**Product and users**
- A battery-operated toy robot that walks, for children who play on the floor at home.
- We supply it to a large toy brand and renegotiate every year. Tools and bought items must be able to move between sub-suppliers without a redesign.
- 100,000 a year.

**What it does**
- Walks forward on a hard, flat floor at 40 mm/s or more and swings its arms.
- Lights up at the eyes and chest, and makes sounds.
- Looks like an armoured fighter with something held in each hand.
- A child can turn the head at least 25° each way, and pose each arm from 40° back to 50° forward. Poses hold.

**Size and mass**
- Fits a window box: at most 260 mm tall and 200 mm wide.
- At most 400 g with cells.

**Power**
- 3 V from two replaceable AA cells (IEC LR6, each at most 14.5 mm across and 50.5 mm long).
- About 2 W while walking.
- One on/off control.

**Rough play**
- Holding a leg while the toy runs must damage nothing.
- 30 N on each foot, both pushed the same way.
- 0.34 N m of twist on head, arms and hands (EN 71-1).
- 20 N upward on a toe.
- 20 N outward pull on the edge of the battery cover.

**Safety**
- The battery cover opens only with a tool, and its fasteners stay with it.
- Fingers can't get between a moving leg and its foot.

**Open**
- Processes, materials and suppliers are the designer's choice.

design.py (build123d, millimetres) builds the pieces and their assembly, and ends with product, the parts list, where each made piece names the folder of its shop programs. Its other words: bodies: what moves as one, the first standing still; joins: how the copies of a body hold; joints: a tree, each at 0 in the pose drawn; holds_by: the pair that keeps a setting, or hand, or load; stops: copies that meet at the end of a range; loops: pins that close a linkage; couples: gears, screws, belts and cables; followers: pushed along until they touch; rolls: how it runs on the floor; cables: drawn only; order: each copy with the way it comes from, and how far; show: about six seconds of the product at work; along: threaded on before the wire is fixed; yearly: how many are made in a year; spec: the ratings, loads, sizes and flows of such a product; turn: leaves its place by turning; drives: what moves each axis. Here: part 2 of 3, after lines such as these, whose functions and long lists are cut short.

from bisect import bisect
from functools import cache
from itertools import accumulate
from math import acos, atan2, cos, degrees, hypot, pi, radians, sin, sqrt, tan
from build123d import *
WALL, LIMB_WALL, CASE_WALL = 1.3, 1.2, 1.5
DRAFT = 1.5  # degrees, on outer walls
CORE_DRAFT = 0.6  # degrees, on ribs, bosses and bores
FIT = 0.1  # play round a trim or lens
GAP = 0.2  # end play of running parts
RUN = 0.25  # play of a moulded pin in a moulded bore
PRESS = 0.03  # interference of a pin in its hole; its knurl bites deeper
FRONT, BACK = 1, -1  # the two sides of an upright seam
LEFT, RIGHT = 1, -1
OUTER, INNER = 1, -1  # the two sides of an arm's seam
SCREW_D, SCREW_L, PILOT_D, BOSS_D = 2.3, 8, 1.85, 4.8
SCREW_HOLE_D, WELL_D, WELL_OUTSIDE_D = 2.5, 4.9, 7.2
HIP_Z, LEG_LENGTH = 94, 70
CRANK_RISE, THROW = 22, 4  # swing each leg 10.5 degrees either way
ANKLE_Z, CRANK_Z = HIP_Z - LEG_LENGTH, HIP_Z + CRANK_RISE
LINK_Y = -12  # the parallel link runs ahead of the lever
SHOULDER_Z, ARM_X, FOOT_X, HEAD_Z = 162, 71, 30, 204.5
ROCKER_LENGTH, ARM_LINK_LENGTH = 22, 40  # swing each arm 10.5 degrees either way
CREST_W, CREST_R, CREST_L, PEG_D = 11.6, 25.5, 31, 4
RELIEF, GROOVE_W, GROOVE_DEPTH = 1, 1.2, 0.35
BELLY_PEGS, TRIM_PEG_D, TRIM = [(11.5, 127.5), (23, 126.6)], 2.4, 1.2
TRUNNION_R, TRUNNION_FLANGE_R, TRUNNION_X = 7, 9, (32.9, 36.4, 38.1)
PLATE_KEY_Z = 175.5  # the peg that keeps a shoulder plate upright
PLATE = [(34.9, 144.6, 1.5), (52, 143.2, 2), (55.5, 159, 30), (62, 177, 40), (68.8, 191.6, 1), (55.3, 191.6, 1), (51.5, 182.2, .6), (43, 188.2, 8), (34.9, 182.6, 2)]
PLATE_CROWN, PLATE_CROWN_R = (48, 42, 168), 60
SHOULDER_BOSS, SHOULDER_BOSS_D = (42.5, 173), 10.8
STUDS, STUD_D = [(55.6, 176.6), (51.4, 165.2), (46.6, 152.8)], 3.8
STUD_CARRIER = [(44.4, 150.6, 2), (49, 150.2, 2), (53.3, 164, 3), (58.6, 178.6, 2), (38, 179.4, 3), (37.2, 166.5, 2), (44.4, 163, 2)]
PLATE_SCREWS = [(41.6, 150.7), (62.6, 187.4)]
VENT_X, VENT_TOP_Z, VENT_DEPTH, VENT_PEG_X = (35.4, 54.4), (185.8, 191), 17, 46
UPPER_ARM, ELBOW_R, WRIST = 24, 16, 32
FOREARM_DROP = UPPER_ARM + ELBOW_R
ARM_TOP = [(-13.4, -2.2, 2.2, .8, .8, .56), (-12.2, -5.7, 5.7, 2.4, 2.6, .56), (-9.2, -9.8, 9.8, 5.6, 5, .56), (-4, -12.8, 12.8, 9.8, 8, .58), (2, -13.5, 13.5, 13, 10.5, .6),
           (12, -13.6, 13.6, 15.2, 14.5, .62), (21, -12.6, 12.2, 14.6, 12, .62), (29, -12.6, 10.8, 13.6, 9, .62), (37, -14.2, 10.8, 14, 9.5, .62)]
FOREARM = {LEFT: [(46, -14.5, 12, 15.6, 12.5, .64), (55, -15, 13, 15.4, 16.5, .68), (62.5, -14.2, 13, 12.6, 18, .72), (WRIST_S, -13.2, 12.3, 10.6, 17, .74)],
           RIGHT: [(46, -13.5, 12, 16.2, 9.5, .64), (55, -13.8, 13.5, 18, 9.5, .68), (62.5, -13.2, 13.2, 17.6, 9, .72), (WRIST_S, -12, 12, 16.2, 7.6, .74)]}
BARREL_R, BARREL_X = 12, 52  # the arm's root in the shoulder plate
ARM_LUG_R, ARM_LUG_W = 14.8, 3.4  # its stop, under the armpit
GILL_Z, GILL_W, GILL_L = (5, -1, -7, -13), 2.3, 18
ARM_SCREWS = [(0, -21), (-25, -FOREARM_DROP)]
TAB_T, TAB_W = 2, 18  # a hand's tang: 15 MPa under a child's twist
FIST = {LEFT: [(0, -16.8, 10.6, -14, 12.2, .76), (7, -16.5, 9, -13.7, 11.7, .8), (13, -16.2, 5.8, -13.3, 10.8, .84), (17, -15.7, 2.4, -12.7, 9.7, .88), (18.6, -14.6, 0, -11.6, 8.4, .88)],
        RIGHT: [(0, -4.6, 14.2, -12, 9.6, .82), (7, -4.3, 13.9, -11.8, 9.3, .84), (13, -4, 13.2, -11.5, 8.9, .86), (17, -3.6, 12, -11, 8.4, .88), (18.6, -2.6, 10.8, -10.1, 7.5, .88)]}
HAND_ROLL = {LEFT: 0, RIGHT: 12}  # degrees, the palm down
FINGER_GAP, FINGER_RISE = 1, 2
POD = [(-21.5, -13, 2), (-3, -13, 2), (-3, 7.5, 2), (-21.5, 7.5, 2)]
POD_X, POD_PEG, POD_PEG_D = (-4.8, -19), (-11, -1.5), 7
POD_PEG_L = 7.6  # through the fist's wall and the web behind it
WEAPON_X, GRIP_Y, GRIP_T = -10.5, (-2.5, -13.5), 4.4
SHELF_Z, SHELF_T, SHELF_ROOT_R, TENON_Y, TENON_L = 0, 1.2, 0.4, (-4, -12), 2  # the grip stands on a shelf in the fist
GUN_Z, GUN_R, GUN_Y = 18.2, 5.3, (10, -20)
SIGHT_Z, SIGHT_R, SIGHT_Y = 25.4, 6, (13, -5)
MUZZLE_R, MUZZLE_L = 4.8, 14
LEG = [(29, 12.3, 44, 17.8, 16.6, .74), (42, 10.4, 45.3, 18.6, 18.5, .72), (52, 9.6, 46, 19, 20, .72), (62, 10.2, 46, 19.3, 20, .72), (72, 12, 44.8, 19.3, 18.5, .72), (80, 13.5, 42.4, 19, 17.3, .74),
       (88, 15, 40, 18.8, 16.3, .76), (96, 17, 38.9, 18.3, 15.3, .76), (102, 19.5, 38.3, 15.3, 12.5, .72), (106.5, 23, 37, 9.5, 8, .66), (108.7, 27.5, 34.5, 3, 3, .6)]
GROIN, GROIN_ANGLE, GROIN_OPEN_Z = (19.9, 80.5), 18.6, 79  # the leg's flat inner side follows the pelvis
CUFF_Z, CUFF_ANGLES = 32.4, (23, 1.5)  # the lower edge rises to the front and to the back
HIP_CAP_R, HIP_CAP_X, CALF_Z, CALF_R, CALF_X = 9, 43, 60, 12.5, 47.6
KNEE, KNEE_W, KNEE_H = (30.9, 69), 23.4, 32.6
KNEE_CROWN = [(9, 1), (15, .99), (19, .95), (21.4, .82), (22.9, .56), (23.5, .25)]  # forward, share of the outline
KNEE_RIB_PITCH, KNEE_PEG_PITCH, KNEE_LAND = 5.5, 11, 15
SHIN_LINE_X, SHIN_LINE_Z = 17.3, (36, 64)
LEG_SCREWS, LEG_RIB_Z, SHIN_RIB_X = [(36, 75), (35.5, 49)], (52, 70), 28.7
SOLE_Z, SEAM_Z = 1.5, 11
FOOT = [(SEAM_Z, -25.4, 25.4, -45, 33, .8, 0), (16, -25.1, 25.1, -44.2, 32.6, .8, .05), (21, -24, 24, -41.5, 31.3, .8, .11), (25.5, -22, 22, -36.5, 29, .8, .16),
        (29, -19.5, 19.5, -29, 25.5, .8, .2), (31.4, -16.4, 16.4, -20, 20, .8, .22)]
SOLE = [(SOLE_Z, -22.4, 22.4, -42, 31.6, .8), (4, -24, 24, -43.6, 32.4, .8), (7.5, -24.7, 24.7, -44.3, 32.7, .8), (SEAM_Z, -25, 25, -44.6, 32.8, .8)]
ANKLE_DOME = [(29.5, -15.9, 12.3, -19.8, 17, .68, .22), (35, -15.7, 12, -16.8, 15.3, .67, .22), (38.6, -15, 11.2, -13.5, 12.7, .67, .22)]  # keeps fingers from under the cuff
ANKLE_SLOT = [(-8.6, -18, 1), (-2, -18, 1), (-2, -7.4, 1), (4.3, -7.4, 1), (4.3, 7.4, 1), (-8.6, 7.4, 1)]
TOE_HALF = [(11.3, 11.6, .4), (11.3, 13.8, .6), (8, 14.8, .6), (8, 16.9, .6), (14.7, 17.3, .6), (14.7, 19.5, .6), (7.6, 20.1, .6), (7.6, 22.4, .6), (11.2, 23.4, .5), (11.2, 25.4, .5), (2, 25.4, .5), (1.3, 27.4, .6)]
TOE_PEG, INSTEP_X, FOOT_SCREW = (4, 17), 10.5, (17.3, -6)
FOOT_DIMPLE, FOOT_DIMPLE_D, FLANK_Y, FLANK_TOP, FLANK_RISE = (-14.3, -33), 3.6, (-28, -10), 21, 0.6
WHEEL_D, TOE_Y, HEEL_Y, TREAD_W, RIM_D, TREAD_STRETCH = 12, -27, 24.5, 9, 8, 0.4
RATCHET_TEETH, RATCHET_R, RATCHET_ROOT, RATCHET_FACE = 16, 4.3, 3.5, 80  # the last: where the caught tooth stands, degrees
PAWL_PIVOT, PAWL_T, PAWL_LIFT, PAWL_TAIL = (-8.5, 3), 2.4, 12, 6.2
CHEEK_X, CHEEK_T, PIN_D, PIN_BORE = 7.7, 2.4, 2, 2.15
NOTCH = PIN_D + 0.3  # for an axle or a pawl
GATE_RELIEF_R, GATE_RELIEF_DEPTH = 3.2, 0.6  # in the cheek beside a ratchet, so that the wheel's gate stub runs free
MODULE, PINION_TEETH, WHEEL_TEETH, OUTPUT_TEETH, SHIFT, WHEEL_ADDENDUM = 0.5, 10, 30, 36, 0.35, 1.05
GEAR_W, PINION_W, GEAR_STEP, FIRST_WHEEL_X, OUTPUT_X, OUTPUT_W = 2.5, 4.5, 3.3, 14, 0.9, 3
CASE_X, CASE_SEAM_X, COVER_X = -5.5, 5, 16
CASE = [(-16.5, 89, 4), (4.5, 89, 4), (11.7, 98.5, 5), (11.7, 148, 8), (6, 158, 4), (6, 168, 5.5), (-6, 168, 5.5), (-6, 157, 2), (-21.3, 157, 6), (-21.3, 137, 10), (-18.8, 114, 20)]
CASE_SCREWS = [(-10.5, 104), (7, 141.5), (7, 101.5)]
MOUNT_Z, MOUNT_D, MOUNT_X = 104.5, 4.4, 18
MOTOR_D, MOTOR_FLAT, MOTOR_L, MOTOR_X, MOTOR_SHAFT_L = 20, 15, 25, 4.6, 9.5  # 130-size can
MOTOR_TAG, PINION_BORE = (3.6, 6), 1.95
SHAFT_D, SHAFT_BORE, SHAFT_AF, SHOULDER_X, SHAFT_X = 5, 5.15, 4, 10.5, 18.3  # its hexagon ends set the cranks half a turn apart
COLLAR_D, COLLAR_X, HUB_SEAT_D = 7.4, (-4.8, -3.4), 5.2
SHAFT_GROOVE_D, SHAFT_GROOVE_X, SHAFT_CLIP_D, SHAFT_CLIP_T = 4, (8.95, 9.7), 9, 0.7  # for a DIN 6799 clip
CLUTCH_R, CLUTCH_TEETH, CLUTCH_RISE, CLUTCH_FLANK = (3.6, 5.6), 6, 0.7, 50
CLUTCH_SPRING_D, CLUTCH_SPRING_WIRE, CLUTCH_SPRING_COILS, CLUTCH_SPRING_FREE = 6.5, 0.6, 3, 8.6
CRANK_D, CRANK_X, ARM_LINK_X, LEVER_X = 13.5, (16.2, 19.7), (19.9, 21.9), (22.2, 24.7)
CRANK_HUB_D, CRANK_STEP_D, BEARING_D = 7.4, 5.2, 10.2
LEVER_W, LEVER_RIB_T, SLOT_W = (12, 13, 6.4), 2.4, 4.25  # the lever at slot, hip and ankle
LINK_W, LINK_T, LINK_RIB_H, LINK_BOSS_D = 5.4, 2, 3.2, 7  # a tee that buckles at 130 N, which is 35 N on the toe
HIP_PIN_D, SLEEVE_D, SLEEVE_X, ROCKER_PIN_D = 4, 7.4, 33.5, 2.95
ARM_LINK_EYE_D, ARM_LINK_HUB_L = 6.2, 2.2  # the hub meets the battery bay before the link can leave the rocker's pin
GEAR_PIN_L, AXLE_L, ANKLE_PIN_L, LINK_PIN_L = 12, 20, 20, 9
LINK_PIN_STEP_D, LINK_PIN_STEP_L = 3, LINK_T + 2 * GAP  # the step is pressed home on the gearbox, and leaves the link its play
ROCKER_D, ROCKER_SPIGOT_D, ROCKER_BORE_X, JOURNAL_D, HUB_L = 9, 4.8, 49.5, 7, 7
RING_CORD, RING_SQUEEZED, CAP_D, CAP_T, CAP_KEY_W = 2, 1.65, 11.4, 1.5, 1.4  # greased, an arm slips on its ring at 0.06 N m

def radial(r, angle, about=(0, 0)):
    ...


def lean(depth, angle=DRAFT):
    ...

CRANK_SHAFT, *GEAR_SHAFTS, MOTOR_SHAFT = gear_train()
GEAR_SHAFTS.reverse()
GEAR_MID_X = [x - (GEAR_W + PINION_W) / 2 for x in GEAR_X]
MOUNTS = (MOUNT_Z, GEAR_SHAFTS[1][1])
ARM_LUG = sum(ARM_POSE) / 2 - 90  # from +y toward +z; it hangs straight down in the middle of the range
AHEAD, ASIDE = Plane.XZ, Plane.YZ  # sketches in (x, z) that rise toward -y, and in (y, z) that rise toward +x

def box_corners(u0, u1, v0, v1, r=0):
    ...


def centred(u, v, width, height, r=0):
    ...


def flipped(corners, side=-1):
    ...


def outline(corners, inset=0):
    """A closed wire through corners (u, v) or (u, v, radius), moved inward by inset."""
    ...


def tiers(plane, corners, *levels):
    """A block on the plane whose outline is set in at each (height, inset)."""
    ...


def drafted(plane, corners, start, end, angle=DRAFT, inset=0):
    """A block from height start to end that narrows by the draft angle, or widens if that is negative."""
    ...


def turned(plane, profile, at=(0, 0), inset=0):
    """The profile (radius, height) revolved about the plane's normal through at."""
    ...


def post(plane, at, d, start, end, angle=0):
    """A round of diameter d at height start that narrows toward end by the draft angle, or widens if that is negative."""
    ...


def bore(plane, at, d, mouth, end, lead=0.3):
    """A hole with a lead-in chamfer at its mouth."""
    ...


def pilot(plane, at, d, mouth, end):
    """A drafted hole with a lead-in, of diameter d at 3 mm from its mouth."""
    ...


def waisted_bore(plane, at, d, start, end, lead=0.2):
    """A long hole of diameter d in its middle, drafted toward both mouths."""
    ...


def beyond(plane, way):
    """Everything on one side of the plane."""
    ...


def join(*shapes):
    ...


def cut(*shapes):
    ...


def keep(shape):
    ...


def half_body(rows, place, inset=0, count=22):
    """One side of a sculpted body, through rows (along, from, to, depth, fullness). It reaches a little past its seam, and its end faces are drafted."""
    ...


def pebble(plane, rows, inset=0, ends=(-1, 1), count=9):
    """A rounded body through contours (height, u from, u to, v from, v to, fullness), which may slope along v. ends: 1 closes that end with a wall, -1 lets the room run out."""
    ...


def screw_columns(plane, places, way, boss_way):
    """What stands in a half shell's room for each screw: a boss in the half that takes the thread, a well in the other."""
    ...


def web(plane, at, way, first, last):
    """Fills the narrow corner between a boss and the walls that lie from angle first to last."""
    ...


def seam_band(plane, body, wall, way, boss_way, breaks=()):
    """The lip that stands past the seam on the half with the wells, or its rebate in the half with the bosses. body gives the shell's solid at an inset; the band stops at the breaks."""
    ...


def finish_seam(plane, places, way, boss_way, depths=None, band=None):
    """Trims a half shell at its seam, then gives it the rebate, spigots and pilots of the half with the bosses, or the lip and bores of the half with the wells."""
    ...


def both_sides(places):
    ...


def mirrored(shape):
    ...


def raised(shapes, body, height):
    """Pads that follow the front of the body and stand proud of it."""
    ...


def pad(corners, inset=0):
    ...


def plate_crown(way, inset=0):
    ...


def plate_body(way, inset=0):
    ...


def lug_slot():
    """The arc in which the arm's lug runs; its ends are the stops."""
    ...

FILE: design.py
def plate_openings():
    """For the torso's trunnion and key, the arm's root and lug, and the vent's peg."""
    return [post(ASIDE, (0, SHOULDER_Z), 2 * TRUNNION_R + FIT, 34, 37), post(ASIDE, (0, PLATE_KEY_Z), PEG_D + FIT, 34, 37),
            post(ASIDE, (0, SHOULDER_Z), 2 * BARREL_R + 1.2, BARREL_X - 1.5, 63), lug_slot(), post(Plane.XY, (VENT_PEG_X, 0), PEG_D + FIT, 182.5, 189)]


def stud_posts(grow=0):
    return [post(AHEAD, at, d + grow, 10, 20) for at, d in [(SHOULDER_BOSS, SHOULDER_BOSS_D), *((at, STUD_D) for at in STUDS)]]


@cache
def plate_half(way):
    with BuildPart() as room:
        add(plate_body(way, WALL))
        cut(*screw_columns(AHEAD, PLATE_SCREWS, way, FRONT))
        cut(web(AHEAD, PLATE_SCREWS[1], way, 89, 91))
    with BuildPart() as part:
        add(plate_body(way))
        fillet(faces().filter_by(GeomType.SPHERE).edges(), .7)
        cut(room.part)
        cut(*plate_openings(), *(stud_posts(2 * FIT) if way == FRONT else []))
        finish_seam(AHEAD, PLATE_SCREWS, way, FRONT, [12, 11])
    return part.part


def make_left_shoulder_plate_front():
    return plate_half(FRONT)


def make_left_shoulder_plate_back():
    return plate_half(BACK)


def make_right_shoulder_plate_front():
    return mirrored(plate_half(FRONT))


def make_right_shoulder_plate_back():
    return mirrored(plate_half(BACK))


def crown_depth(at):
    x, y, z = PLATE_CROWN
    return sqrt(PLATE_CROWN_R**2 - (at[0] - x) ** 2 - (at[1] - z) ** 2) - y


@cache
def make_left_stud_plate():
    """A boss and three studs on one carrier, set into the shoulder plate from inside."""
    with BuildPart() as part:
        add(drafted(AHEAD, STUD_CARRIER, 10, 20, 0))
        keep(plate_crown(FRONT, WALL + .02))
        top, r = crown_depth(SHOULDER_BOSS), SHOULDER_BOSS_D / 2
        join(turned(AHEAD, [(0, 12), (r + .05, 12), (r - .05, top + 1.5, 1), (r - 2, top + 1.6), (r - 2.4, top + 1), (2, top + 1), (1.6, top + 1.7), (0, top + 1.9)], SHOULDER_BOSS))
        join(*(turned(AHEAD, [(0, 12), (STUD_D / 2 + .05, 12), (STUD_D / 2 - .05, crown_depth(at) + 1.1, 1.2), (0, crown_depth(at) + 1.2)], at) for at in STUDS))
        cut(plate_crown(FRONT, WALL + 1.2))
        cut(post(AHEAD, SHOULDER_BOSS, SHOULDER_BOSS_D - 2.8, 12, top - .3, DRAFT))
    return part.part


def make_right_stud_plate():
    return mirrored(make_left_stud_plate())


def vent_body(inset=0):
    (x0, x1), (z0, z1) = VENT_X, VENT_TOP_Z
    with BuildPart() as part:
        add(tiers(Plane.XY, box_corners(x0, x1 + 3 * inset, -VENT_DEPTH / 2, VENT_DEPTH / 2, 1.5), (180, inset - .2), (194, inset + .2)))
        keep(drafted(AHEAD, [(x0 - 1, 180), (x1 + 5, 180), (x1 + 5, z1 - inset), (x1 - 2, z1 - inset, 4), (x0 + 7, z0 + 3.2 - inset, 10), (x0 - 1, z0 - inset)], -10, 10, 0))
    return part.part


def make_shoulder_vent():
    """The black wedge between the plate's dome and its fin."""
    with BuildPart() as part:
        add(vent_body())
        cut(vent_body(1.3))
        cut(drafted(AHEAD, PLATE, -10, 10, 0, -.02))
        join(post(Plane.XY, (VENT_PEG_X, 0), PEG_D, 183.6, 188.8))
        cut(post(Plane.XY, (VENT_PEG_X, 0), 1.8, 183.6, 188.2))
    return part.part


# ---------------------------------------------------------------- arms and hands


def along_arm(s, across):
    """(y, z) on the bent arm; across counts toward the inside of the elbow."""
    turn = min(max(s - UPPER_ARM, 0) / ELBOW_R, pi / 2)
    past = max(s - UPPER_ARM - ELBOW_R * pi / 2, 0)
    return (ELBOW_R - across) * cos(turn) - ELBOW_R - past, -min(s, UPPER_ARM) - (ELBOW_R - across) * sin(turn)


def arm_body(side, way, inset=0):
    rows = [(s, a, b, outside if way == OUTER else inside, fullness) for s, a, b, outside, inside, fullness in ARM_TOP + FOREARM[side]]
    return half_body(rows, lambda s, across, depth: Vector(way * depth, *along_arm(s, across)), inset, 30)


def arm_barrel(inset=0):
    end = BARREL_X - ARM_X + inset
    return turned(Plane(origin=(0, 0, 0), x_dir=(0, 0, -1), z_dir=(1, 0, 0)), [(0, 1 + inset / 2), (BARREL_R - inset, 1 + inset / 2), (BARREL_R - inset - lean(20, 1), end, 2.5 - inset), (0, end)])


def tang_slot():
    return drafted(ASIDE, box_corners(-WRIST - 1, -WRIST + 2.5, -FOREARM_DROP - TAB_W / 2 - FIT, -FOREARM_DROP + TAB_W / 2 + FIT), -1, TAB_T + FIT, 0)


def arm_band(side, way):
    return seam_band(ASIDE, lambda inset: arm_body(side, OUTER, inset), LIMB_WALL, way, OUTER, [centred(-WRIST, -FOREARM_DROP, 5, TAB_W + 1), box_corners(-15, 15, 8, 15)])


def gills():
    return [drafted(ASIDE, centred(0, z, GILL_L, GILL_W, 1), 4, 17, -CORE_DRAFT) for z in GILL_Z]


def arm_half(side, way):
    """Built as for the left arm, with that side's forearm."""
    hub = BARREL_X - ARM_X
    with BuildPart() as room:
        add(arm_body(side, way, LIMB_WALL))
        if way == INNER:
            join(arm_barrel(WALL))
            cut(post(ASIDE, (0, 0), CAP_D, hub, hub + HUB_L, DRAFT))
        cut(*screw_columns(ASIDE, ARM_SCREWS, way, OUTER))
    with BuildPart() as part:
        add(arm_body(side, way))
        if way == INNER:
            join(arm_barrel(), Rot(ARM_LUG, 0, 0) * drafted(ASIDE, box_corners(BARREL_R - 2, ARM_LUG_R, -ARM_LUG_W / 2, ARM_LUG_W / 2), hub + 7, hub + .8, CORE_DRAFT, -.05))
        cut(room.part)
        if way == INNER:
            cut(pilot(ASIDE, (0, 0), JOURNAL_D + RUN - lean(6, CORE_DRAFT), hub, hub + HUB_L + .1))
        else:
            cut(tang_slot(), *gills())
        finish_seam(ASIDE, ARM_SCREWS, way, OUTER, [12, 11.5 if side == LEFT else 14.5], arm_band(side, way))
    return part.part if side == LEFT else mirrored(part.part)


def make_left_arm_outer():
    return arm_half(LEFT, OUTER)


def make_left_arm_inner():
    return arm_half(LEFT, INNER)


def make_right_arm_outer():
    return arm_half(RIGHT, OUTER)


def make_right_arm_inner():
    return arm_half(RIGHT, INNER)


def hand_roll(side):
    return Rot(0, HAND_ROLL[side], 0)


def tang_hole(side):
    """Square to the fist, and so longer in a tang that is rolled."""
    d, slant = BOSS_D + .3, tan(radians(HAND_ROLL[side]))
    return drafted(ASIDE, centred(ARM_SCREWS[1][0] + WRIST + FIT, -slant * TAB_T / 2, d, d + TAB_T * slant + .1, d / 2 - .1), -2, TAB_T + 2, 0)


def hand_socket(side):
    """The slots for the weapon's grip and tenon, or the two holes for the pod's peg."""
    if side == LEFT:
        grip, tenon = (drafted(Plane.XY, box_corners(WEAPON_X - GRIP_T / 2, WEAPON_X + GRIP_T / 2, *span), floor, 14, 0, -FIT / 2) for span, floor in ((GRIP_Y, 7), (TENON_Y, SHELF_Z - TENON_L)))
        return grip.fuse(tenon)
    return post(ASIDE, POD_PEG, POD_PEG_D + FIT, -6, POD_X[0] + POD_PEG_L + .4, CORE_DRAFT)


def hand(side):
    """A fist, about the wrist; built as a left one."""
    rows, reach = FIST[side], ARM_SCREWS[1][0] + WRIST + 4.4
    knuckles, x0, x1, z0, z1, _ = rows[-1]
    pitch = (z1 - z0) / 4
    with BuildPart() as part:
        add(pebble(AHEAD, rows))
        for k in range(4):  # fingers
            finger = centred((x0 + x1) / 2, z0 + (k + .5) * pitch, x1 - x0 + .6, pitch - FINGER_GAP, 1.5)
            join(tiers(AHEAD, finger, (knuckles - 3, 0), (knuckles + FINGER_RISE - .9, .1), (knuckles + FINGER_RISE - .25, .5), (knuckles + FINGER_RISE, 1.1)))
        thumb = (rows[0][1] + 2.2, 5.5) if side == LEFT else (rows[0][1] + 5.5, 8)
        join(turned(AHEAD, [(0, 0), (4, 0), (3.6, 9, 8), (2.6, 15, 2), (0, 15.6)], thumb))
        cut(pebble(AHEAD, rows, WALL))
        with BuildPart() as tang:  # a web from wall to wall of the fist runs on into the wrist
            add(hand_roll(side) * drafted(AHEAD, centred(FIT / 2 + TAB_T / 2, 0, TAB_T, 2 * TAB_W), 0, knuckles, -CORE_DRAFT))
            keep(pebble(AHEAD, rows, WALL / 2))
            join(hand_roll(side) * drafted(AHEAD, centred(FIT / 2 + TAB_T / 2, 0, TAB_T, TAB_W), 0, -reach, CORE_DRAFT))
        join(tang.part)
        if side == LEFT:
            with BuildPart() as shelf:  # from the palm's wall to the web
                top = SHELF_Z - lean(GRIP_Y[1], CORE_DRAFT)
                add(drafted(AHEAD, box_corners(rows[0][1], TAB_T / 2, top - SHELF_T, top), 1, knuckles, -CORE_DRAFT))
                keep(pebble(AHEAD, rows, WALL / 2))
            join(shelf.part)
            fillet([root for root in part.edges() if root.bounding_box().size.Y > knuckles / 2 and shelf.part.is_inside(root @ .5, .01)], SHELF_ROOT_R)
        cut(tang_hole(side), hand_socket(side))
    return part.part


def make_left_hand():
    return hand(LEFT)


def make_right_hand():
    return mirrored(hand(RIGHT))


def pod_body(inset=0):
    near, far = POD_X
    return tiers(ASIDE, POD, (near + inset, inset), (far + 1.2 + inset / 2, inset + lean(far - near, 2)), (far + inset, inset + 1.6 - inset / 2))


def make_hand_pod():
    """The dark block on the right hand."""
    near, far = POD_X
    with BuildPart() as part:
        add(pod_body())
        join(*(drafted(ASIDE, centred(-12.2, z, 11, 1.6, .6), far + .5, far - .6, 0) for z in (-7.7, -2.7, 2.3)))
        cut(pod_body(WALL))
        join(post(ASIDE, POD_PEG, POD_PEG_D, near + .2, near + POD_PEG_L, CORE_DRAFT), post(ASIDE, POD_PEG, POD_PEG_D + .4, near + .2, far + 1, -CORE_DRAFT))
        cut(post(ASIDE, POD_PEG, POD_PEG_D - 2.2, near + POD_PEG_L + .4, far + WALL, CORE_DRAFT))
    return mirrored(part.part)


def weapon_body(inset=0):
    """Barrel and sight; the weapon's seam is x = 0."""
    (breech, mouth), (eye, lens) = ((-y for y in span) for span in (GUN_Y, SIGHT_Y))
    gun, sight = GUN_R - inset, SIGHT_R - inset
    if inset:
        barrel = [(0, breech + inset), (gun - .4, breech + inset + .4), (gun - .4, mouth + 1), (0, mouth + 1.3)]
        scope = [(0, eye + inset), (sight - .5, eye + inset + .4), (sight - .5, lens - inset - .4), (0, lens - inset)]
    else:
        bands = [point for k in range(3) for point in ((gun - .4, 7 + 3.6 * k), (gun, 7.4 + 3.6 * k), (gun, 9 + 3.6 * k), (gun - .4, 9.4 + 3.6 * k))]
        barrel = [(0, breech), (gun - .4, breech + .4, 1.5), *bands, (gun - .4, mouth - .15), (0, mouth + .1)]
        scope = [(0, eye), (sight, eye + .4, 1), (sight, eye + 3), (sight - .5, eye + 3.6), (sight - .5, lens - 3.6), (sight, lens - 3), (sight, lens - .4, 1.5), (0, lens)]
    with BuildPart() as part:
        for profile, z, spin in ((barrel, GUN_Z, 1), (scope, SIGHT_Z, -1)):
            join(turned(Plane(origin=(0, 0, z), x_dir=(0, 0, spin), z_dir=(0, -1, 0)), profile))
    return part.part


def weapon_half(way):
    with BuildPart() as part:
        add(weapon_body())
        join(drafted(ASIDE, box_corners(*GRIP_Y, SHELF_Z, GUN_Z), -GRIP_T / 2, GRIP_T / 2, 0))
        join(drafted(ASIDE, box_corners(*TENON_Y, SHELF_Z - TENON_L, SHELF_Z), -GRIP_T / 2, GRIP_T / 2, 0))
        cut(weapon_body(1.2))
        cut(beyond(ASIDE, -way))
        dowel = (sum(GRIP_Y) / 2, (SHELF_Z + GUN_Z - GUN_R) / 2)
        if way == OUTER:
            join(post(ASIDE, dowel, 2, 1, -1.5))
        else:
            cut(post(ASIDE, dowel, 2.1, 0, -GRIP_T))
    return part.part


def make_weapon_outer():
    return weapon_half(OUTER)


def make_weapon_inner():
    return weapon_half(INNER)


def make_muzzle():
    spigot, r = GUN_R - 1.6 - FIT / 2, MUZZLE_R
    with BuildPart() as part:
        add(turned(Plane.XY, [(2.4, -3), (spigot - .3, -3), (spigot, -2.7), (spigot, 0), (r, 0), (r - .15, 5), (r - .6, 5.4), (r - .8, 9.5), (r - 1.2, 9.9), (r - 1.4, MUZZLE_L, 1.2),
                              (1.6, MUZZLE_L), (1.5, MUZZLE_L - .8), (0, MUZZLE_L - .8), (0, MUZZLE_L - 2.2), (2.1, MUZZLE_L - 2.2)]))
    return part.part


# ---------------------------------------------------------------- legs


@cache
def leg_body(way, inset=0):
    rows = [(z, x0, x1, front if way == FRONT else back, fullness) for z, x0, x1, front, back, fullness in LEG]
    return half_body(rows, lambda z, x, depth: Vector(x, -way * depth, z), inset, 24)


def groin(way, inset=0, top=125):
    """What is sliced off the leg's inner side."""
    line = [(GROIN[0] + (z - GROIN[1]) * tan(radians(GROIN_ANGLE)), z) for z in (40, top)]
    return tiers(AHEAD, [*line, (-10, top), (-10, 40)], (-way * 4, lean(4, 1) - inset), (way * 24, -lean(24, 1) - inset))


def leg_caps(way, inset=0):
    """The round caps on hip and calf."""
    shapes = []
    for z, r, x in ((HIP_Z, HIP_CAP_R, HIP_CAP_X), (CALF_Z, CALF_R, CALF_X)):
        plane = Plane(origin=(0, 0, z), x_dir=(0, way, 0), z_dir=(1, 0, 0))
        shapes.append(turned(plane, [(0, x - 9), (r - inset, x - 8.5), (r - inset - .6, x - 1.3 - inset, 2 - inset), (0, x - inset)]))
    return shapes


def cuff():
    front, back = (CUFF_Z + lean(30, angle) for angle in CUFF_ANGLES)
    return drafted(ASIDE, [(-30, 20), (30, 20), (30, back), (0, CUFF_Z), (-30, front)], 0, 60, 0)


def knee_pegs():
    return [(KNEE[0], KNEE[1] + k * KNEE_PEG_PITCH / 2) for k in (-1, 1)]


def leg_band(way):
    def body(inset):
        return leg_body(FRONT, inset).fuse(*leg_caps(FRONT, inset)).cut(groin(FRONT, inset))

    return seam_band(AHEAD, body, LIMB_WALL, way, FRONT)


def shin_line():
    with BuildPart() as part:
        add(pad(box_corners(SHIN_LINE_X - GROOVE_W / 2, SHIN_LINE_X + GROOVE_W / 2, *SHIN_LINE_Z, .3)))
        cut(Pos(0, GROOVE_DEPTH, 0) * leg_body(FRONT))
    return part.part


@cache
def leg_half(way):
    saddle_x, rib_x = SLEEVE_X - 2, SHIN_RIB_X if way == FRONT else LEVER_X[1] + .75  # in front they leave a lane for the parallel link
    ribs = [centred(saddle_x, HIP_Z, 1.2, SLEEVE_D + 3), *(centred(rib_x, z, 1.1, 6) for z in LEG_RIB_Z)]  # they hold the shell on its lever
    if way == BACK:
        ribs += [centred(LEVER_X[0] - .75, z, 1.1, 6) for z in LEG_RIB_Z]
    with BuildPart() as room:
        add(leg_body(way, LIMB_WALL))
        join(*leg_caps(way, LIMB_WALL))
        cut(groin(way, LIMB_WALL, GROIN_OPEN_Z - LIMB_WALL))
        cut(*screw_columns(AHEAD, LEG_SCREWS, way, FRONT))
        cut(*(drafted(AHEAD, corners, -way, 25 * way, -CORE_DRAFT) for corners in ribs))
    with BuildPart() as part:
        add(leg_body(way))
        join(*leg_caps(way))
        cut(room.part)
        cut(groin(way), cuff())
        cut(post(ASIDE, (0, HIP_Z), SLEEVE_D + FIT, saddle_x - 1, saddle_x + 1))
        cut(*(drafted(AHEAD, centred(x, z, 2, 7), -2 * way, way * (LEVER_RIB_T / 2 + FIT), 0) for x, z in [(saddle_x, HIP_Z - 3.5), *((rib_x, z) for z in LEG_RIB_Z)]))
        if way == FRONT:
            cut(shin_line(), *(post(AHEAD, at, TRIM_PEG_D + FIT, 16, 22) for at in knee_pegs()))
        finish_seam(AHEAD, LEG_SCREWS, way, FRONT, [15, 15], leg_band(way))
    return part.part


def make_left_leg_front():
    return leg_half(FRONT)


def make_left_leg_back():
    return leg_half(BACK)


def make_right_leg_front():
    return mirrored(leg_half(FRONT))


def make_right_leg_back():
    return mirrored(leg_half(BACK))


def knee_dome(inset=0):
    x, z = KNEE
    rows = [(depth, x - share * KNEE_W / 2, x + share * KNEE_W / 2, z - share * KNEE_H / 2, z + share * KNEE_H / 2, .6) for depth, share in KNEE_CROWN]
    return pebble(AHEAD, rows, inset, count=14)


@cache
def make_left_knee_guard():
    with BuildPart() as part:
        add(knee_dome())
        join(raised([pad(centred(KNEE[0], KNEE[1] + k * KNEE_RIB_PITCH, 13, 2.6, 1)) for k in (-1, 0, 1)], knee_dome(), .7))
        cut(knee_dome(1.4))
        cut(Pos(0, -.04, 0) * leg_body(FRONT))
        cut(beyond(AHEAD.offset(KNEE_LAND), -1))  # a land in place of a feather edge
        join(*(post(AHEAD, at, TRIM_PEG_D, 16.8, 22.4) for at in knee_pegs()))
    return part.part


def make_right_knee_guard():
    return mirrored(make_left_knee_guard())


# ---------------------------------------------------------------- feet


@cache
def foot_body(inset=0):
    """Its room ends short of the heel, where the slope would thin the wall."""
    rows = [(z, x0, x1, toe, heel - 2 * slope * inset, fullness, slope) for z, x0, x1, toe, heel, fullness, slope in FOOT]
    return pebble(Plane.XY, rows, inset, count=12)


def sole_body(inset=0):
    return pebble(Plane.XY, SOLE, inset, ends=(1, -1), count=6)


def ankle_dome(inset=0):
    return pebble(Plane.XY, ANKLE_DOME, inset, count=6)


SEAM, SOLE_FLOOR = Plane.XY.offset(SEAM_Z), SOLE_Z + LIMB_WALL
AXLE_TOP, PAWL_TOP = WHEEL_D / 2 + NOTCH / 2, WHEEL_D / 2 + PAWL_PIVOT[1] + NOTCH / 2


def toe_holes():
    return [post(AHEAD, at, TRIM_PEG_D + FIT, 40, 47) for at in both_sides([TOE_PEG])]


@cache
def make_left_foot():
    screws = both_sides([FOOT_SCREW])
    with BuildPart() as room:
        add(foot_body(LIMB_WALL))
        join(ankle_dome(LIMB_WALL))
        cut(*screw_columns(SEAM, screws, 1, 1))
    with BuildPart() as reach:
        add(pebble(Plane.XY, [(4, *FOOT[0][1:]), *FOOT[1:]], LIMB_WALL / 2, count=14))
        join(ankle_dome(LIMB_WALL / 2))
    with BuildPart() as keepers:  # they close the sole's notches over axles and pawls
        for x in (CHEEK_X + CHEEK_T / 2, -CHEEK_X - CHEEK_T / 2):
            for y in (TOE_Y, HEEL_Y):
                join(drafted(Plane.XY, centred(x, y, 1.3, 4.6), AXLE_TOP, 38, -CORE_DRAFT), drafted(Plane.XY, centred(x, y + PAWL_PIVOT[0], 1, 3.4), PAWL_TOP, 38, -CORE_DRAFT))
        keep(reach.part)
    with BuildPart() as creases:
        join(*(drafted(Plane.XY, flipped([(INSTEP_X - 1, -17), (INSTEP_X + .2, -17), (INSTEP_X + 2.2, -31), (INSTEP_X + 1, -31)], side), 26, 38, -DRAFT) for side in (LEFT, RIGHT)))
        join(post(Plane.XY, FOOT_DIMPLE, FOOT_DIMPLE_D, 24, 38, -DRAFT))
        cut(Pos(0, 0, -.35) * foot_body())
    with BuildPart() as flanks:  # a raised panel on each side
        join(*(drafted(Plane.XY, box_corners(side * 20, side * 30, *FLANK_Y), SEAM_Z, FLANK_TOP) for side in (LEFT, RIGHT)))
        keep(pebble(Plane.XY, FOOT, -FLANK_RISE, ends=(1, 1), count=12))
    with BuildPart() as part:
        add(foot_body())
        cut(creases.part)
        join(flanks.part)
        join(ankle_dome())
        cut(room.part)
        cut(drafted(Plane.XY, ANKLE_SLOT, 27, 44, 0), *toe_holes())
        finish_seam(SEAM, screws, 1, 1, [17, 17])
        join(keepers.part)
    return part.part


def make_right_foot():
    return mirrored(make_left_foot())


def wheel_wells():
    """One edge keeps the tread on its rim; the ratchet does so on the other side."""
    return [drafted(Plane.XY, box_corners(-TREAD_W / 2 - .6, CHEEK_X, y - 5.8, y + 5.8), 0, SOLE_FLOOR, 0) for y in (TOE_Y, HEEL_Y)]


def gate_relief(y):
    """Open upward; the ratchet's outer ring bears on the cheek round it."""
    r, bottom = GATE_RELIEF_R, WHEEL_D / 2 - GATE_RELIEF_R
    with BuildPart() as relief:
        add(drafted(Plane.XY, box_corners(0, CHEEK_X + GATE_RELIEF_DEPTH, y - r - 1, y + r + 1), bottom, PAWL_TOP, -CORE_DRAFT))
        keep(drafted(ASIDE, [(y - r, bottom, 3), (y + r, bottom, 3), (y + r, PAWL_TOP), (y - r, PAWL_TOP)], 0, CHEEK_X + CHEEK_T, 0))
    return relief.part


def make_sole():
    screws, floor, nose, tail = both_sides([FOOT_SCREW]), SOLE_FLOOR, TOE_Y + PAWL_PIVOT[0] - 2.6, HEEL_Y + 3
    with BuildPart() as room:
        add(sole_body(LIMB_WALL))
        cut(*screw_columns(SEAM, screws, -1, 1))
    with BuildPart() as part:
        add(sole_body())
        cut(room.part)
        finish_seam(SEAM, screws, -1, 1)
        for side in (LEFT, RIGHT):  # cheeks for ankle, axles and pawls
            x0, x1 = side * CHEEK_X, side * (CHEEK_X + CHEEK_T)
            with BuildPart() as cheek:
                add(drafted(Plane.XY, box_corners(x0, x1, nose, tail), floor, 30, .5))
                steps = [(nose - 1, floor), (tail + 1, floor), (tail + 1, AXLE_TOP), (HEEL_Y - 4.5, AXLE_TOP), (HEEL_Y - 4.6, PAWL_TOP), (HEEL_Y - 11.4, PAWL_TOP), (HEEL_Y - 11.5, floor + 2), (3.8, floor + 2), (3.2, ANKLE_Z + 3.2, 3),
                         (LINK_Y - 3.2, ANKLE_Z + 3.2, 3), (LINK_Y - 3.8, AXLE_TOP), (TOE_Y - 4.5, AXLE_TOP), (TOE_Y - 4.6, PAWL_TOP), (nose - 1, PAWL_TOP)]
                keep(drafted(ASIDE, steps, -15, 15, 0))
            join(cheek.part)
        cut(*wheel_wells(), gate_relief(TOE_Y), gate_relief(HEEL_Y))
        for y in (TOE_Y, HEEL_Y):
            for u, z in ((y, WHEEL_D / 2), (y + PAWL_PIVOT[0], WHEEL_D / 2 + PAWL_PIVOT[1])):
                cut(drafted(ASIDE, [(u - NOTCH / 2, z - NOTCH / 2, 1), (u + NOTCH / 2, z - NOTCH / 2, 1), (u + NOTCH / 2, z + 1.5), (u - NOTCH / 2, z + 1.5)], -11, 11, 0))
        for y in (0, LINK_Y):
            cut(bore(ASIDE, (y, ANKLE_Z), PIN_D + FIT, CHEEK_X + CHEEK_T, 0, .4), post(ASIDE, (y, ANKLE_Z), PIN_D - PRESS, 0, -11))
    return part.part


def make_toe_ornament():
    skin = foot_body()
    corners = TOE_HALF + flipped(TOE_HALF)[::-1]
    with BuildPart() as part:
        add(drafted(AHEAD, corners, 30, 50, 0))
        keep(Pos(0, -1.5, .5) * skin)
        join(raised([tiers(AHEAD, box_corners(-4.5, 4.5, 13.2, 24, 2), (34, -.2), (50, .2))], Pos(0, 0, .7) * skin, 2.3))
        cut(Pos(0, -.04, 0) * skin)
        join(*(post(AHEAD, at, TRIM_PEG_D, 42, 45) for at in both_sides([TOE_PEG])))
    return part.part

# ---------------------------------------------------------------- drive

FLAT = Plane.XY


def gear_outline(teeth, shift):
    """Involute teeth of 20 degrees, the first on +x."""
    pressure, pitch = radians(20), MODULE * teeth / 2
    base, tip, root = pitch * cos(pressure), pitch + MODULE * (shift + (1 if teeth == PINION_TEETH else WHEEL_ADDENDUM)), pitch - MODULE * (1.35 - shift)
    thickness = MODULE * (pi / 2 + 2 * shift * tan(pressure)) - .03

    def half_angle(r):
        roll = acos(base / r)
        return degrees(thickness / (2 * pitch) + tan(pressure) - pressure - tan(roll) + roll)

    edges, radii = [], (base, (base + tip) / 2, tip)
    for k in range(teeth):
        middle, step = 360 * k / teeth, 360 / teeth
        rising, falling = ([radial(r, middle + way * half_angle(r)) for r in radii] for way in (-1, 1))
        foot_in, foot_out, next_foot = (radial(root, a) for a in (middle - half_angle(base), middle + half_angle(base), middle + step - half_angle(base)))
        edges += [Edge.make_line(foot_in, rising[0]), Edge.make_three_point_arc(*rising), Edge.make_line(rising[2], falling[2]),
                  Edge.make_three_point_arc(*falling[::-1]), Edge.make_line(falling[0], foot_out), Edge.make_line(foot_out, next_foot)]
    return Face(Wire(edges))


def teeth_on(height, teeth, shift, width):
    with BuildSketch(FLAT.offset(height)) as sketch:
        add(gear_outline(teeth, shift))
    extrude(sketch.sketch, amount=width)


def make_motor_pinion():
    with BuildPart() as part:
        teeth_on(0, PINION_TEETH, SHIFT, PINION_W)
        cut(bore(FLAT, (0, 0), PINION_BORE, PINION_W, 0, .2))
    return part.part


def make_compound_gear():
    with BuildPart() as part:
        teeth_on(0, WHEEL_TEETH, -SHIFT, GEAR_W)
        cut(turned(FLAT, [(3.6, GEAR_W), (3.8, GEAR_W - 1), (5.3, GEAR_W - 1), (5.5, GEAR_W)]))
        teeth_on(GEAR_W, PINION_TEETH, SHIFT, PINION_W)
        cut(bore(FLAT, (0, 0), PIN_BORE, GEAR_W + PINION_W, 0, .15))
    return part.part


def clutch_ramps(way, grow=0):
    """Face teeth whose flanks are radial, so that they bear over their whole width as they climb."""
    inner, outer = CLUTCH_R[0] - 4 * grow, CLUTCH_R[1] + 4 * grow
    per_mm = degrees(2 / sum(CLUTCH_R))
    crown = (.4 + grow) * per_mm
    foot = crown + CLUTCH_RISE / tan(radians(CLUTCH_FLANK)) * per_mm

    def sector(half, height):
        near, far = ([(*radial(r, a), height) for a in (-half, 0, half)] for r in (inner, outer))
        return Wire([Edge.make_three_point_arc(*near), Edge.make_line(near[2], far[2]), Edge.make_three_point_arc(*far[::-1]), Edge.make_line(far[0], near[0])])

    ramp = Solid.make_loft([sector(foot, 0), sector(crown, way * (CLUTCH_RISE + grow))], ruled=True)
    return [Rot(0, 0, 360 * k / CLUTCH_TEETH) * ramp for k in range(CLUTCH_TEETH)]


def make_output_gear():
    with BuildPart() as part:
        teeth_on(0, OUTPUT_TEETH, -SHIFT, OUTPUT_W)
        cut(turned(FLAT, [(4.1, OUTPUT_W), (4.3, OUTPUT_W - 1.2), (6.6, OUTPUT_W - 1.2), (6.8, OUTPUT_W)]))
        join(*clutch_ramps(-1))
        cut(bore(FLAT, (0, 0), SHAFT_BORE, OUTPUT_W, 0, .15))
    return part.part


def make_clutch_hub():
    """Pressed home on the crankshaft's knurl, against the collar that takes the spring's thrust."""
    length, rim = OUTPUT_X - COLLAR_X[1], CLUTCH_R[1] + 1.1
    with BuildPart() as part:
        add(turned(FLAT, [(0, 0), (rim, 0), (rim - .05, 2.2), (4.25, 2.2), (4.2, length), (0, length)]))
        cut(*clutch_ramps(1, .03))
        cut(bore(FLAT, (0, 0), HUB_SEAT_D - PRESS, length, 0))
    return part.part


def coil(d, wire, length):
    with BuildPart() as part:
        with BuildSketch():
            Circle(d / 2)
            Circle(d / 2 - wire, mode=Mode.SUBTRACT)
        extrude(amount=length)
    return part.part


CLUTCH_SPRING_L = SHAFT_GROOVE_X[1] - SHAFT_CLIP_T - OUTPUT_X - OUTPUT_W


def make_clutch_spring():
    return coil(CLUTCH_SPRING_D, CLUTCH_SPRING_WIRE, CLUTCH_SPRING_L)


def rod_profile(d, start, end, bevel=.25):
    return [(0, start), (d / 2 - bevel, start), (d / 2, start + bevel), (d / 2, end - bevel), (d / 2 - bevel, end), (0, end)]


def pin_profile(d, length, head_d, head_t):
    """The head stands on z = 0."""
    return [*rod_profile(d, -length, 0)[:3], (d / 2, 0), (head_d / 2, 0), (head_d / 2, head_t - .25), (head_d / 2 - .25, head_t), (0, head_t)]


HIP_PIN_L, CLIP_GROOVE_D, CLIP_T, CLIP_GROOVE_W = 2 * SLEEVE_X + 2.6, 3.2, 0.6, 0.7  # groove for a DIN 6799 clip
CLIP_Z = -2 * (SLEEVE_X + FIT)
PROFILES = {
    "crankshaft": [*rod_profile(SHAFT_D, -SHAFT_X, 0, .8)[:3], (SHAFT_D / 2, COLLAR_X[0]), (COLLAR_D / 2, COLLAR_X[0]), (COLLAR_D / 2, COLLAR_X[1]), (HUB_SEAT_D / 2, COLLAR_X[1]),
                   (HUB_SEAT_D / 2, OUTPUT_X - .4), (SHAFT_D / 2, OUTPUT_X - .1), *rod_profile(SHAFT_D, 0, SHAFT_X, .8)[3:]],
    "hip pin": pin_profile(HIP_PIN_D, HIP_PIN_L, 6, 1.2),
    "ankle pin": pin_profile(PIN_D, ANKLE_PIN_L, 3.6, .8),
    "link pin": [*rod_profile(PIN_D, -LINK_PIN_L, 0)[:3], (PIN_D / 2, -LINK_PIN_STEP_L), (LINK_PIN_STEP_D / 2, -LINK_PIN_STEP_L), *pin_profile(LINK_PIN_STEP_D, LINK_PIN_L, 4.6, .9)[3:]],
    "gear pin": rod_profile(PIN_D, -GEAR_PIN_L / 2, GEAR_PIN_L / 2),
    "axle": rod_profile(PIN_D, -AXLE_L / 2, AXLE_L / 2),
}


def round_piece(profile):
    with BuildPart() as part:
        with BuildSketch(AHEAD):
            add(Face(outline(profile)))
        revolve(axis=Axis.Z)
    return part.part


def hexagon(across_flats):
    return [radial(across_flats / 2 / cos(radians(30)), 60 * k) for k in range(6)]


def make_crankshaft():
    with BuildPart() as part:
        add(round_piece(PROFILES["crankshaft"]))
        for side in (LEFT, RIGHT):
            cut(post(FLAT, (0, 0), COLLAR_D, side * SHOULDER_X, side * SHAFT_X).cut(drafted(FLAT, hexagon(SHAFT_AF), side * SHOULDER_X, side * SHAFT_X, 0)))
        cut(turned(FLAT, box_corners(SHAFT_GROOVE_D / 2, SHAFT_D, *SHAFT_GROOVE_X)))
    return part.part


def make_hip_pin():
    with BuildPart() as part:
        add(round_piece(PROFILES["hip pin"]))
        cut(turned(FLAT, box_corners(CLIP_GROOVE_D / 2, HIP_PIN_D, CLIP_Z - CLIP_GROOVE_W, CLIP_Z)))
    return part.part


def make_ankle_pin():
    return round_piece(PROFILES["ankle pin"])


def make_link_pin():
    return round_piece(PROFILES["link pin"])


def make_gear_pin():
    return round_piece(PROFILES["gear pin"])


def make_axle():
    return round_piece(PROFILES["axle"])


def stub(at, d, start, end):
    """A pin with a chamfered end."""
    way = 1 if end > start else -1
    return turned(FLAT, [(0, start), (d / 2, start), (d / 2, end - way * .3), (d / 2 - .3, end), (0, end)], at)


def make_crank():
    """Its hub runs in the gearbox's bearing, and is pressed onto the shaft's hexagon up to the shoulder."""
    thick, mouth, floor, tip = (x - CRANK_X[0] for x in (CRANK_X[1], SHOULDER_X, SHAFT_X + GAP, LEVER_X[1] + .6))
    nose = CRANK_HUB_D / 2 - lean(mouth, CORE_DRAFT)
    with BuildPart() as part:
        add(post(FLAT, (0, 0), CRANK_D, 0, thick, 1))
        cut(*(post(FLAT, radial(4.5, a), 2.4, thick, 1.2, 1) for a in (75, 127.5, 180, 232.5, 285)))
        join(turned(FLAT, [(0, 0), (CRANK_HUB_D / 2, 0), (nose, mouth + .4), (nose - .4, mouth), (0, mouth)]))
        join(stub((THROW, 0), CRANK_STEP_D, thick, LEVER_X[0] - GAP - CRANK_X[0]), stub((THROW, 0), SLOT_W - RUN, thick, tip))  # for arm link and leg lever
        cut(Rot(0, 0, 90) * tiers(FLAT, hexagon(SHAFT_AF - PRESS), (mouth, -.15), (mouth + .3, 0), (floor, 0)), post(FLAT, (THROW, 0), 1.4, tip, thick, CORE_DRAFT))
    return part.part


def bar(start, end, width, eyes, thick):
    """A flat link along x with round eyes (x, diameter)."""
    with BuildSketch() as sketch:
        with Locations(((start + end) / 2, 0)):
            SlotCenterToCenter(abs(end - start), width)
        for x, d in eyes:
            with Locations((x, 0)):
                Circle(d / 2)
    extrude(sketch.sketch, amount=thick)


ANKLE_BOSS_L = 2 * (FOOT_X - LEVER_X[0])


def ankle_boss():
    join(post(FLAT, (-LEG_LENGTH, 0), 5.4, 0, ANKLE_BOSS_L, CORE_DRAFT))
    cut(waisted_bore(FLAT, (-LEG_LENGTH, 0), PIN_BORE, 0, ANKLE_BOSS_L))


def make_leg_lever():
    """About the hip, x up. Its rib bears a push on the foot from the side."""
    thick, sleeve, top, bottom = LEVER_X[1] - LEVER_X[0], SLEEVE_X - LEVER_X[0], CRANK_RISE + THROW + 6.4, -LEG_LENGTH - 3.2
    at_slot, at_hip, at_ankle = (w / 2 for w in LEVER_W)
    with BuildPart() as rib:
        add(drafted(FLAT, box_corners(-LEG_LENGTH, 0, -LEVER_RIB_T / 2, LEVER_RIB_T / 2), thick, sleeve, CORE_DRAFT))
        keep(drafted(AHEAD, [(0, 0), (0, sleeve - .2), (-6, sleeve - .2), (-LEG_LENGTH, thick + 3), (-LEG_LENGTH, 0)], -2, 2, 0))
    with BuildPart() as part:
        with BuildSketch():
            add(Face(outline([(top, -at_slot, 5.5), (top, at_slot, 5.5), (0, at_hip, 40), (bottom, at_ankle, 3), (bottom, -at_ankle, 3), (0, -at_hip, 40)])))
            with Locations((CRANK_RISE, 0)):
                SlotCenterToCenter(2 * THROW + 1.4, SLOT_W, mode=Mode.SUBTRACT)
        extrude(amount=thick)
        join(rib.part, post(FLAT, (0, 0), SLEEVE_D + .15, thick, sleeve, CORE_DRAFT))
        ankle_boss()
        cut(waisted_bore(FLAT, (0, 0), HIP_PIN_D + .15, 0, sleeve))
    return part.part


def make_parallel_link():
    """Its rib runs from the ankle's boss to just short of the pin's head."""
    top = LINK_T + LINK_RIB_H
    with BuildPart() as rib:
        add(drafted(FLAT, box_corners(-LEG_LENGTH, -3, -LINK_T / 2, LINK_T / 2), LINK_T, top, CORE_DRAFT))
        keep(drafted(AHEAD, [(-3, 0), (-3, LINK_T + .5), (-9, top + FIT), (-LEG_LENGTH, top + FIT), (-LEG_LENGTH, 0)], -2, 2, 0))
    with BuildPart() as part:
        bar(-LEG_LENGTH, 0, LINK_W, [(0, 6.8), (-LEG_LENGTH, 5.8)], LINK_T)
        join(rib.part)
        ankle_boss()
        cut(bore(FLAT, (0, 0), LINK_PIN_STEP_D + .15, LINK_T, 0, .2))
    return part.part


def make_arm_link():
    thick = ARM_LINK_X[1] - ARM_LINK_X[0]
    with BuildPart() as part:
        bar(0, ARM_LINK_LENGTH, 4, [(0, CRANK_STEP_D + 3.2), (ARM_LINK_LENGTH, ARM_LINK_EYE_D)], thick)
        join(post(FLAT, (ARM_LINK_LENGTH, 0), ARM_LINK_EYE_D, 0, -ARM_LINK_HUB_L, CORE_DRAFT))
        cut(bore(FLAT, (0, 0), CRANK_STEP_D + RUN, thick, 0, .2), bore(FLAT, (ARM_LINK_LENGTH, 0), ROCKER_PIN_D + RUN, thick, -ARM_LINK_HUB_L, .2))
    return part.part


JOURNAL_END = BARREL_X + HUB_L + RING_SQUEEZED


def cap_keys(level, grow=0):
    """The two keys under a friction cap, or their notches in the rocker."""
    half = CAP_KEY_W / 2 + grow
    return [drafted(FLAT, box_corners(side * (2.1 - grow), side * (3.3 + 5 * grow), -half, half), level, level - 1.2 - grow, 0) for side in (1, -1)]


def make_rocker():
    """The lever lies along x, the shaft runs out along z."""
    thick, collar, hub, end, floor = (x - LEVER_X[0] for x in (LEVER_X[1], TRUNNION_X[0] - 2 * GAP, BARREL_X, JOURNAL_END, ROCKER_BORE_X))
    tip = JOURNAL_D / 2 - lean(end - hub, CORE_DRAFT)
    with BuildPart() as part:
        add(drafted(FLAT, box_corners(0, ROCKER_LENGTH + 2.2, -2.2, 2.2, 2.1), 0, thick, 1))
        join(turned(FLAT, [(0, 0), (5.8, 0), (5.6, collar), (ROCKER_D / 2 + .08, collar), (ROCKER_D / 2 - .16, hub), (JOURNAL_D / 2, hub), (tip, end - .3), (tip - .3, end), (0, end)]))
        join(stub((ROCKER_LENGTH, 0), ROCKER_PIN_D, 0, -4.5))  # the link's pin
        cut(turned(FLAT, [(0, 0), (ROCKER_SPIGOT_D / 2 + .4, 0), (ROCKER_SPIGOT_D / 2 + RUN / 2, .3), (ROCKER_SPIGOT_D / 2 - .16, floor), (0, floor)]))
        cut(pilot(FLAT, (0, 0), PILOT_D, end, floor + WALL), *cap_keys(end, FIT))
    return part.part


def make_friction_cap():
    """Squeezes the arm's ring; its keys keep the ring's drag off the screw."""
    with BuildPart() as part:
        with BuildSketch():
            Circle(CAP_D / 2)
            Circle(SCREW_HOLE_D / 2, mode=Mode.SUBTRACT)
        extrude(amount=CAP_T)
        join(*cap_keys(0))
    return part.part


def motor_can(grow, start, end, angle=0):
    """The outline of the motor's can, along x."""
    y, z, _ = MOTOR_SHAFT
    with BuildPart() as part:
        add(post(ASIDE, (y, z), MOTOR_D + 2 * grow, start, end, angle))
        keep(drafted(ASIDE, centred(y, z, 2 * MOTOR_D, MOTOR_FLAT + 2 * grow), start, end, angle))
    return part.part


CASE_SEAM = ASIDE.offset(CASE_SEAM_X)
MOTOR_BACK_X = MOTOR_X - MOTOR_L - FIT


def case_body(way, inset=0):
    """way: 1 for the cover, -1 for the case."""
    face = (COVER_X if way > 0 else CASE_X) - way * inset
    return tiers(ASIDE, CASE, (CASE_SEAM_X - way, inset), (face, inset + lean(face - CASE_SEAM_X, 1)))


def case_arms(way):
    """Outside bosses (place, diameter, end) for hip, parallel link, rocker and mounts."""
    reach = LEVER_X[0] - GAP
    return [((0, HIP_Z), SLEEVE_D, reach), ((LINK_Y, HIP_Z), LINK_BOSS_D, reach), ((0, SHOULDER_Z), 8, reach), *(((0, z), 6.4, COVER_X + .25) for z in MOUNTS), *([((0, CRANK_Z), BEARING_D, COVER_X)] if way < 0 else [])]


def case_webs():
    """They tie the case's long bosses to each other and to its wall."""
    reach, half = LEVER_X[0] - 2 * GAP, CASE_WALL / 2 - FIT
    spans = [(HIP_Z + 3, MOUNTS[0] - 2), (MOUNTS[0] + 2, CRANK_Z - 4.5), (CRANK_Z + 4.5, MOUNTS[1] - 2)]
    with BuildPart() as part:
        add(drafted(ASIDE, box_corners(LINK_Y - half, LINK_Y + half, HIP_Z + 2.5, HIP_Z + 14), -reach, CASE_X + .5, -CORE_DRAFT))
        keep(drafted(AHEAD, [(0, HIP_Z), (-reach - 1, HIP_Z), (-reach - 1, HIP_Z + 2.8), (0, HIP_Z + 16)], 0, 20, 0))
        join(drafted(ASIDE, box_corners(LINK_Y + 2.5, -3, HIP_Z - half, HIP_Z + half), -reach, CASE_X + .5, -CORE_DRAFT))
        join(*(drafted(ASIDE, box_corners(-half, half, *span), GAP - COVER_X, CASE_X + .5, -CORE_DRAFT) for span in spans))
    return part.part


def crank_bearing(way):
    """It narrows inward with the draft of the crank's hub."""
    r, end = (CRANK_HUB_D + .15) / 2, SHOULDER_X - .1
    return turned(ASIDE, [(0, way * COVER_X), (r + .3, way * COVER_X), (r, way * (COVER_X - .3)), (r - lean(COVER_X - end, CORE_DRAFT), way * end), (0, way * end)], (0, CRANK_Z))


def case_cores(way):
    """What is cored out of those bosses from inside."""
    wall, reach = (COVER_X if way > 0 else CASE_X) - way * (CASE_WALL + .5), LEVER_X[0] - GAP
    shapes = [post(ASIDE, (0, SHOULDER_Z), 5.3, wall, way * (reach - CASE_WALL), CORE_DRAFT), post(ASIDE, (0, SHOULDER_Z), 2.4, way * (reach - CASE_WALL), way * (reach + 4.5), CORE_DRAFT),
              post(ASIDE, (0, HIP_Z), HIP_PIN_D + .9, wall, way * (reach - 3), CORE_DRAFT)]
    if way < 0:
        shapes += [post(ASIDE, (LINK_Y, HIP_Z), LINK_BOSS_D - 2.6, wall, 7.5 - reach, CORE_DRAFT), post(ASIDE, (0, CRANK_Z), COLLAR_D + .4, wall, -SHOULDER_X, CORE_DRAFT)]
    return shapes


def case_half(way):
    face, reach = COVER_X if way > 0 else CASE_X, LEVER_X[0] - GAP
    motor_y, motor_z, _ = MOTOR_SHAFT
    with BuildPart() as room:
        add(case_body(way, CASE_WALL))
        cut(*screw_columns(CASE_SEAM, CASE_SCREWS, way, -1))
        cut(*(web(CASE_SEAM, at, way, -1, 1) for at in CASE_SCREWS[1:]))
        if way > 0:
            cut(post(ASIDE, (0, CRANK_Z), BEARING_D, SHOULDER_X + .6, face, -CORE_DRAFT))
    with BuildPart() as part:
        add(case_body(way))
        join(*(post(ASIDE, at, d, way * end, face - way * .5, -CORE_DRAFT) for at, d, end in case_arms(way)))
        join(post(ASIDE, (0, SHOULDER_Z), ROCKER_SPIGOT_D, way * reach, way * (reach + 6), CORE_DRAFT), *(post(ASIDE, (0, z), MOUNT_D, way * COVER_X, way * MOUNT_X) for z in MOUNTS))
        if way > 0:
            join(post(ASIDE, GEAR_SHAFTS[0][:2], 4.4, face - .5, face + 1.7, DRAFT))
        else:
            join(motor_can(CASE_WALL, MOTOR_BACK_X - 1.4, face + .5, -CORE_DRAFT), case_webs())
        cut(room.part)
        finish_seam(CASE_SEAM, CASE_SCREWS, way, -1, [9.2] * 3)
        for (y, z, _), middle in zip(GEAR_SHAFTS, GEAR_MID_X):  # each boss reaches its gear, the first gear's across the seam
            join(post(ASIDE, (y, z), 3.9, middle + way * ((GEAR_W + PINION_W) / 2 + GAP), face - way * .5, -CORE_DRAFT))
        if way > 0:  # four stepped ribs hold the motor's front, and a fifth backs it against the mesh
            join(drafted(ASIDE, box_corners(motor_y - .6, motor_y + .6, motor_z + MOTOR_FLAT / 2 + .05, motor_z + 9), MOTOR_X - 2.5, CASE_SEAM_X + .1, 0),
                 drafted(ASIDE, box_corners(motor_y - .6, motor_y + .6, motor_z + MOTOR_FLAT / 2 + .05, motor_z + 9.8), CASE_SEAM_X, face - CASE_WALL + .2, -CORE_DRAFT))
            for angle in (30, 150, 210, 330):
                spot = Pos(0, motor_y, motor_z) * Rot(angle, 0, 0)
                join(spot * drafted(ASIDE, box_corners(8.7, 11.4, -.55, .55), MOTOR_X + .05, face - CASE_WALL + .2, -.5), spot * drafted(ASIDE, box_corners(MOTOR_D / 2 + .05, 11.3, -.5, .5), MOTOR_X - 2.5, MOTOR_X + .1, 0))
        else:
            cut(motor_can(.15, MOTOR_BACK_X, face + CASE_WALL + .1, -CORE_DRAFT))
            cut(post(ASIDE, (motor_y, motor_z), 10.3, MOTOR_BACK_X, MOTOR_BACK_X - 2), drafted(ASIDE, centred(motor_y, motor_z + 5, 2 * MOTOR_TAG[0] + 3, 4.4, 1), MOTOR_BACK_X, MOTOR_BACK_X - 2, 0))
            cut(*(post(ASIDE, (0, z), 2.2, -MOUNT_X, face, CORE_DRAFT) for z in MOUNTS))
        cut(*case_cores(way))
        cut(bore(ASIDE, (0, HIP_Z), HIP_PIN_D + .15, way * reach, face - way * 2), bore(ASIDE, (LINK_Y, HIP_Z), PIN_D - PRESS, way * reach, face - way * 2, .15), crank_bearing(way))
        for (y, z, _), middle in zip(GEAR_SHAFTS, GEAR_MID_X):
            cut(bore(ASIDE, (y, z), PIN_D + .06, middle + way * ((GEAR_W + PINION_W) / 2 + GAP), middle + way * (GEAR_PIN_L / 2 + .15), .15))
    return part.part


def make_gearbox_case():
    return case_half(-1)


def make_gearbox_cover():
    return case_half(1)


def make_wheel():
    half, step = TREAD_W / 2, 360 / RATCHET_TEETH
    with BuildPart() as part:
        add(turned(FLAT, [(0, -CHEEK_X + GAP), (2.2, -CHEEK_X + GAP), (2.25, -half), (RIM_D / 2 - .4, -half), (RIM_D / 2, -half + .4), (RIM_D / 2 + lean(TREAD_W, CORE_DRAFT), half), (0, half)]))
        join(*(post(FLAT, radial(RIM_D / 2 - .3, 11 + 45 * k), 1, half, .8 - half, CORE_DRAFT) for k in range(8)))  # ribs that key the tread
        with BuildSketch(FLAT.offset(half)):
            Polygon(*(radial(r, RATCHET_FACE + k * step) for k in range(RATCHET_TEETH) for r in (RATCHET_ROOT, RATCHET_R)), align=None)
        extrude(amount=CHEEK_X - GAP - half)
        cut(bore(FLAT, (0, 0), PIN_D - PRESS, CHEEK_X - GAP, 0), post(FLAT, (0, 0), PIN_D + .05, 0, -CHEEK_X, -CORE_DRAFT))
    return part.part


def make_tread():
    with BuildPart() as part:
        with BuildSketch():
            Circle(WHEEL_D / 2)
            Circle((RIM_D - TREAD_STRETCH) / 2, mode=Mode.SUBTRACT)
            with PolarLocations(WHEEL_D / 2, 20, 9):
                Circle(.35, mode=Mode.SUBTRACT)
        extrude(amount=TREAD_W / 2, both=True)
    return part.part
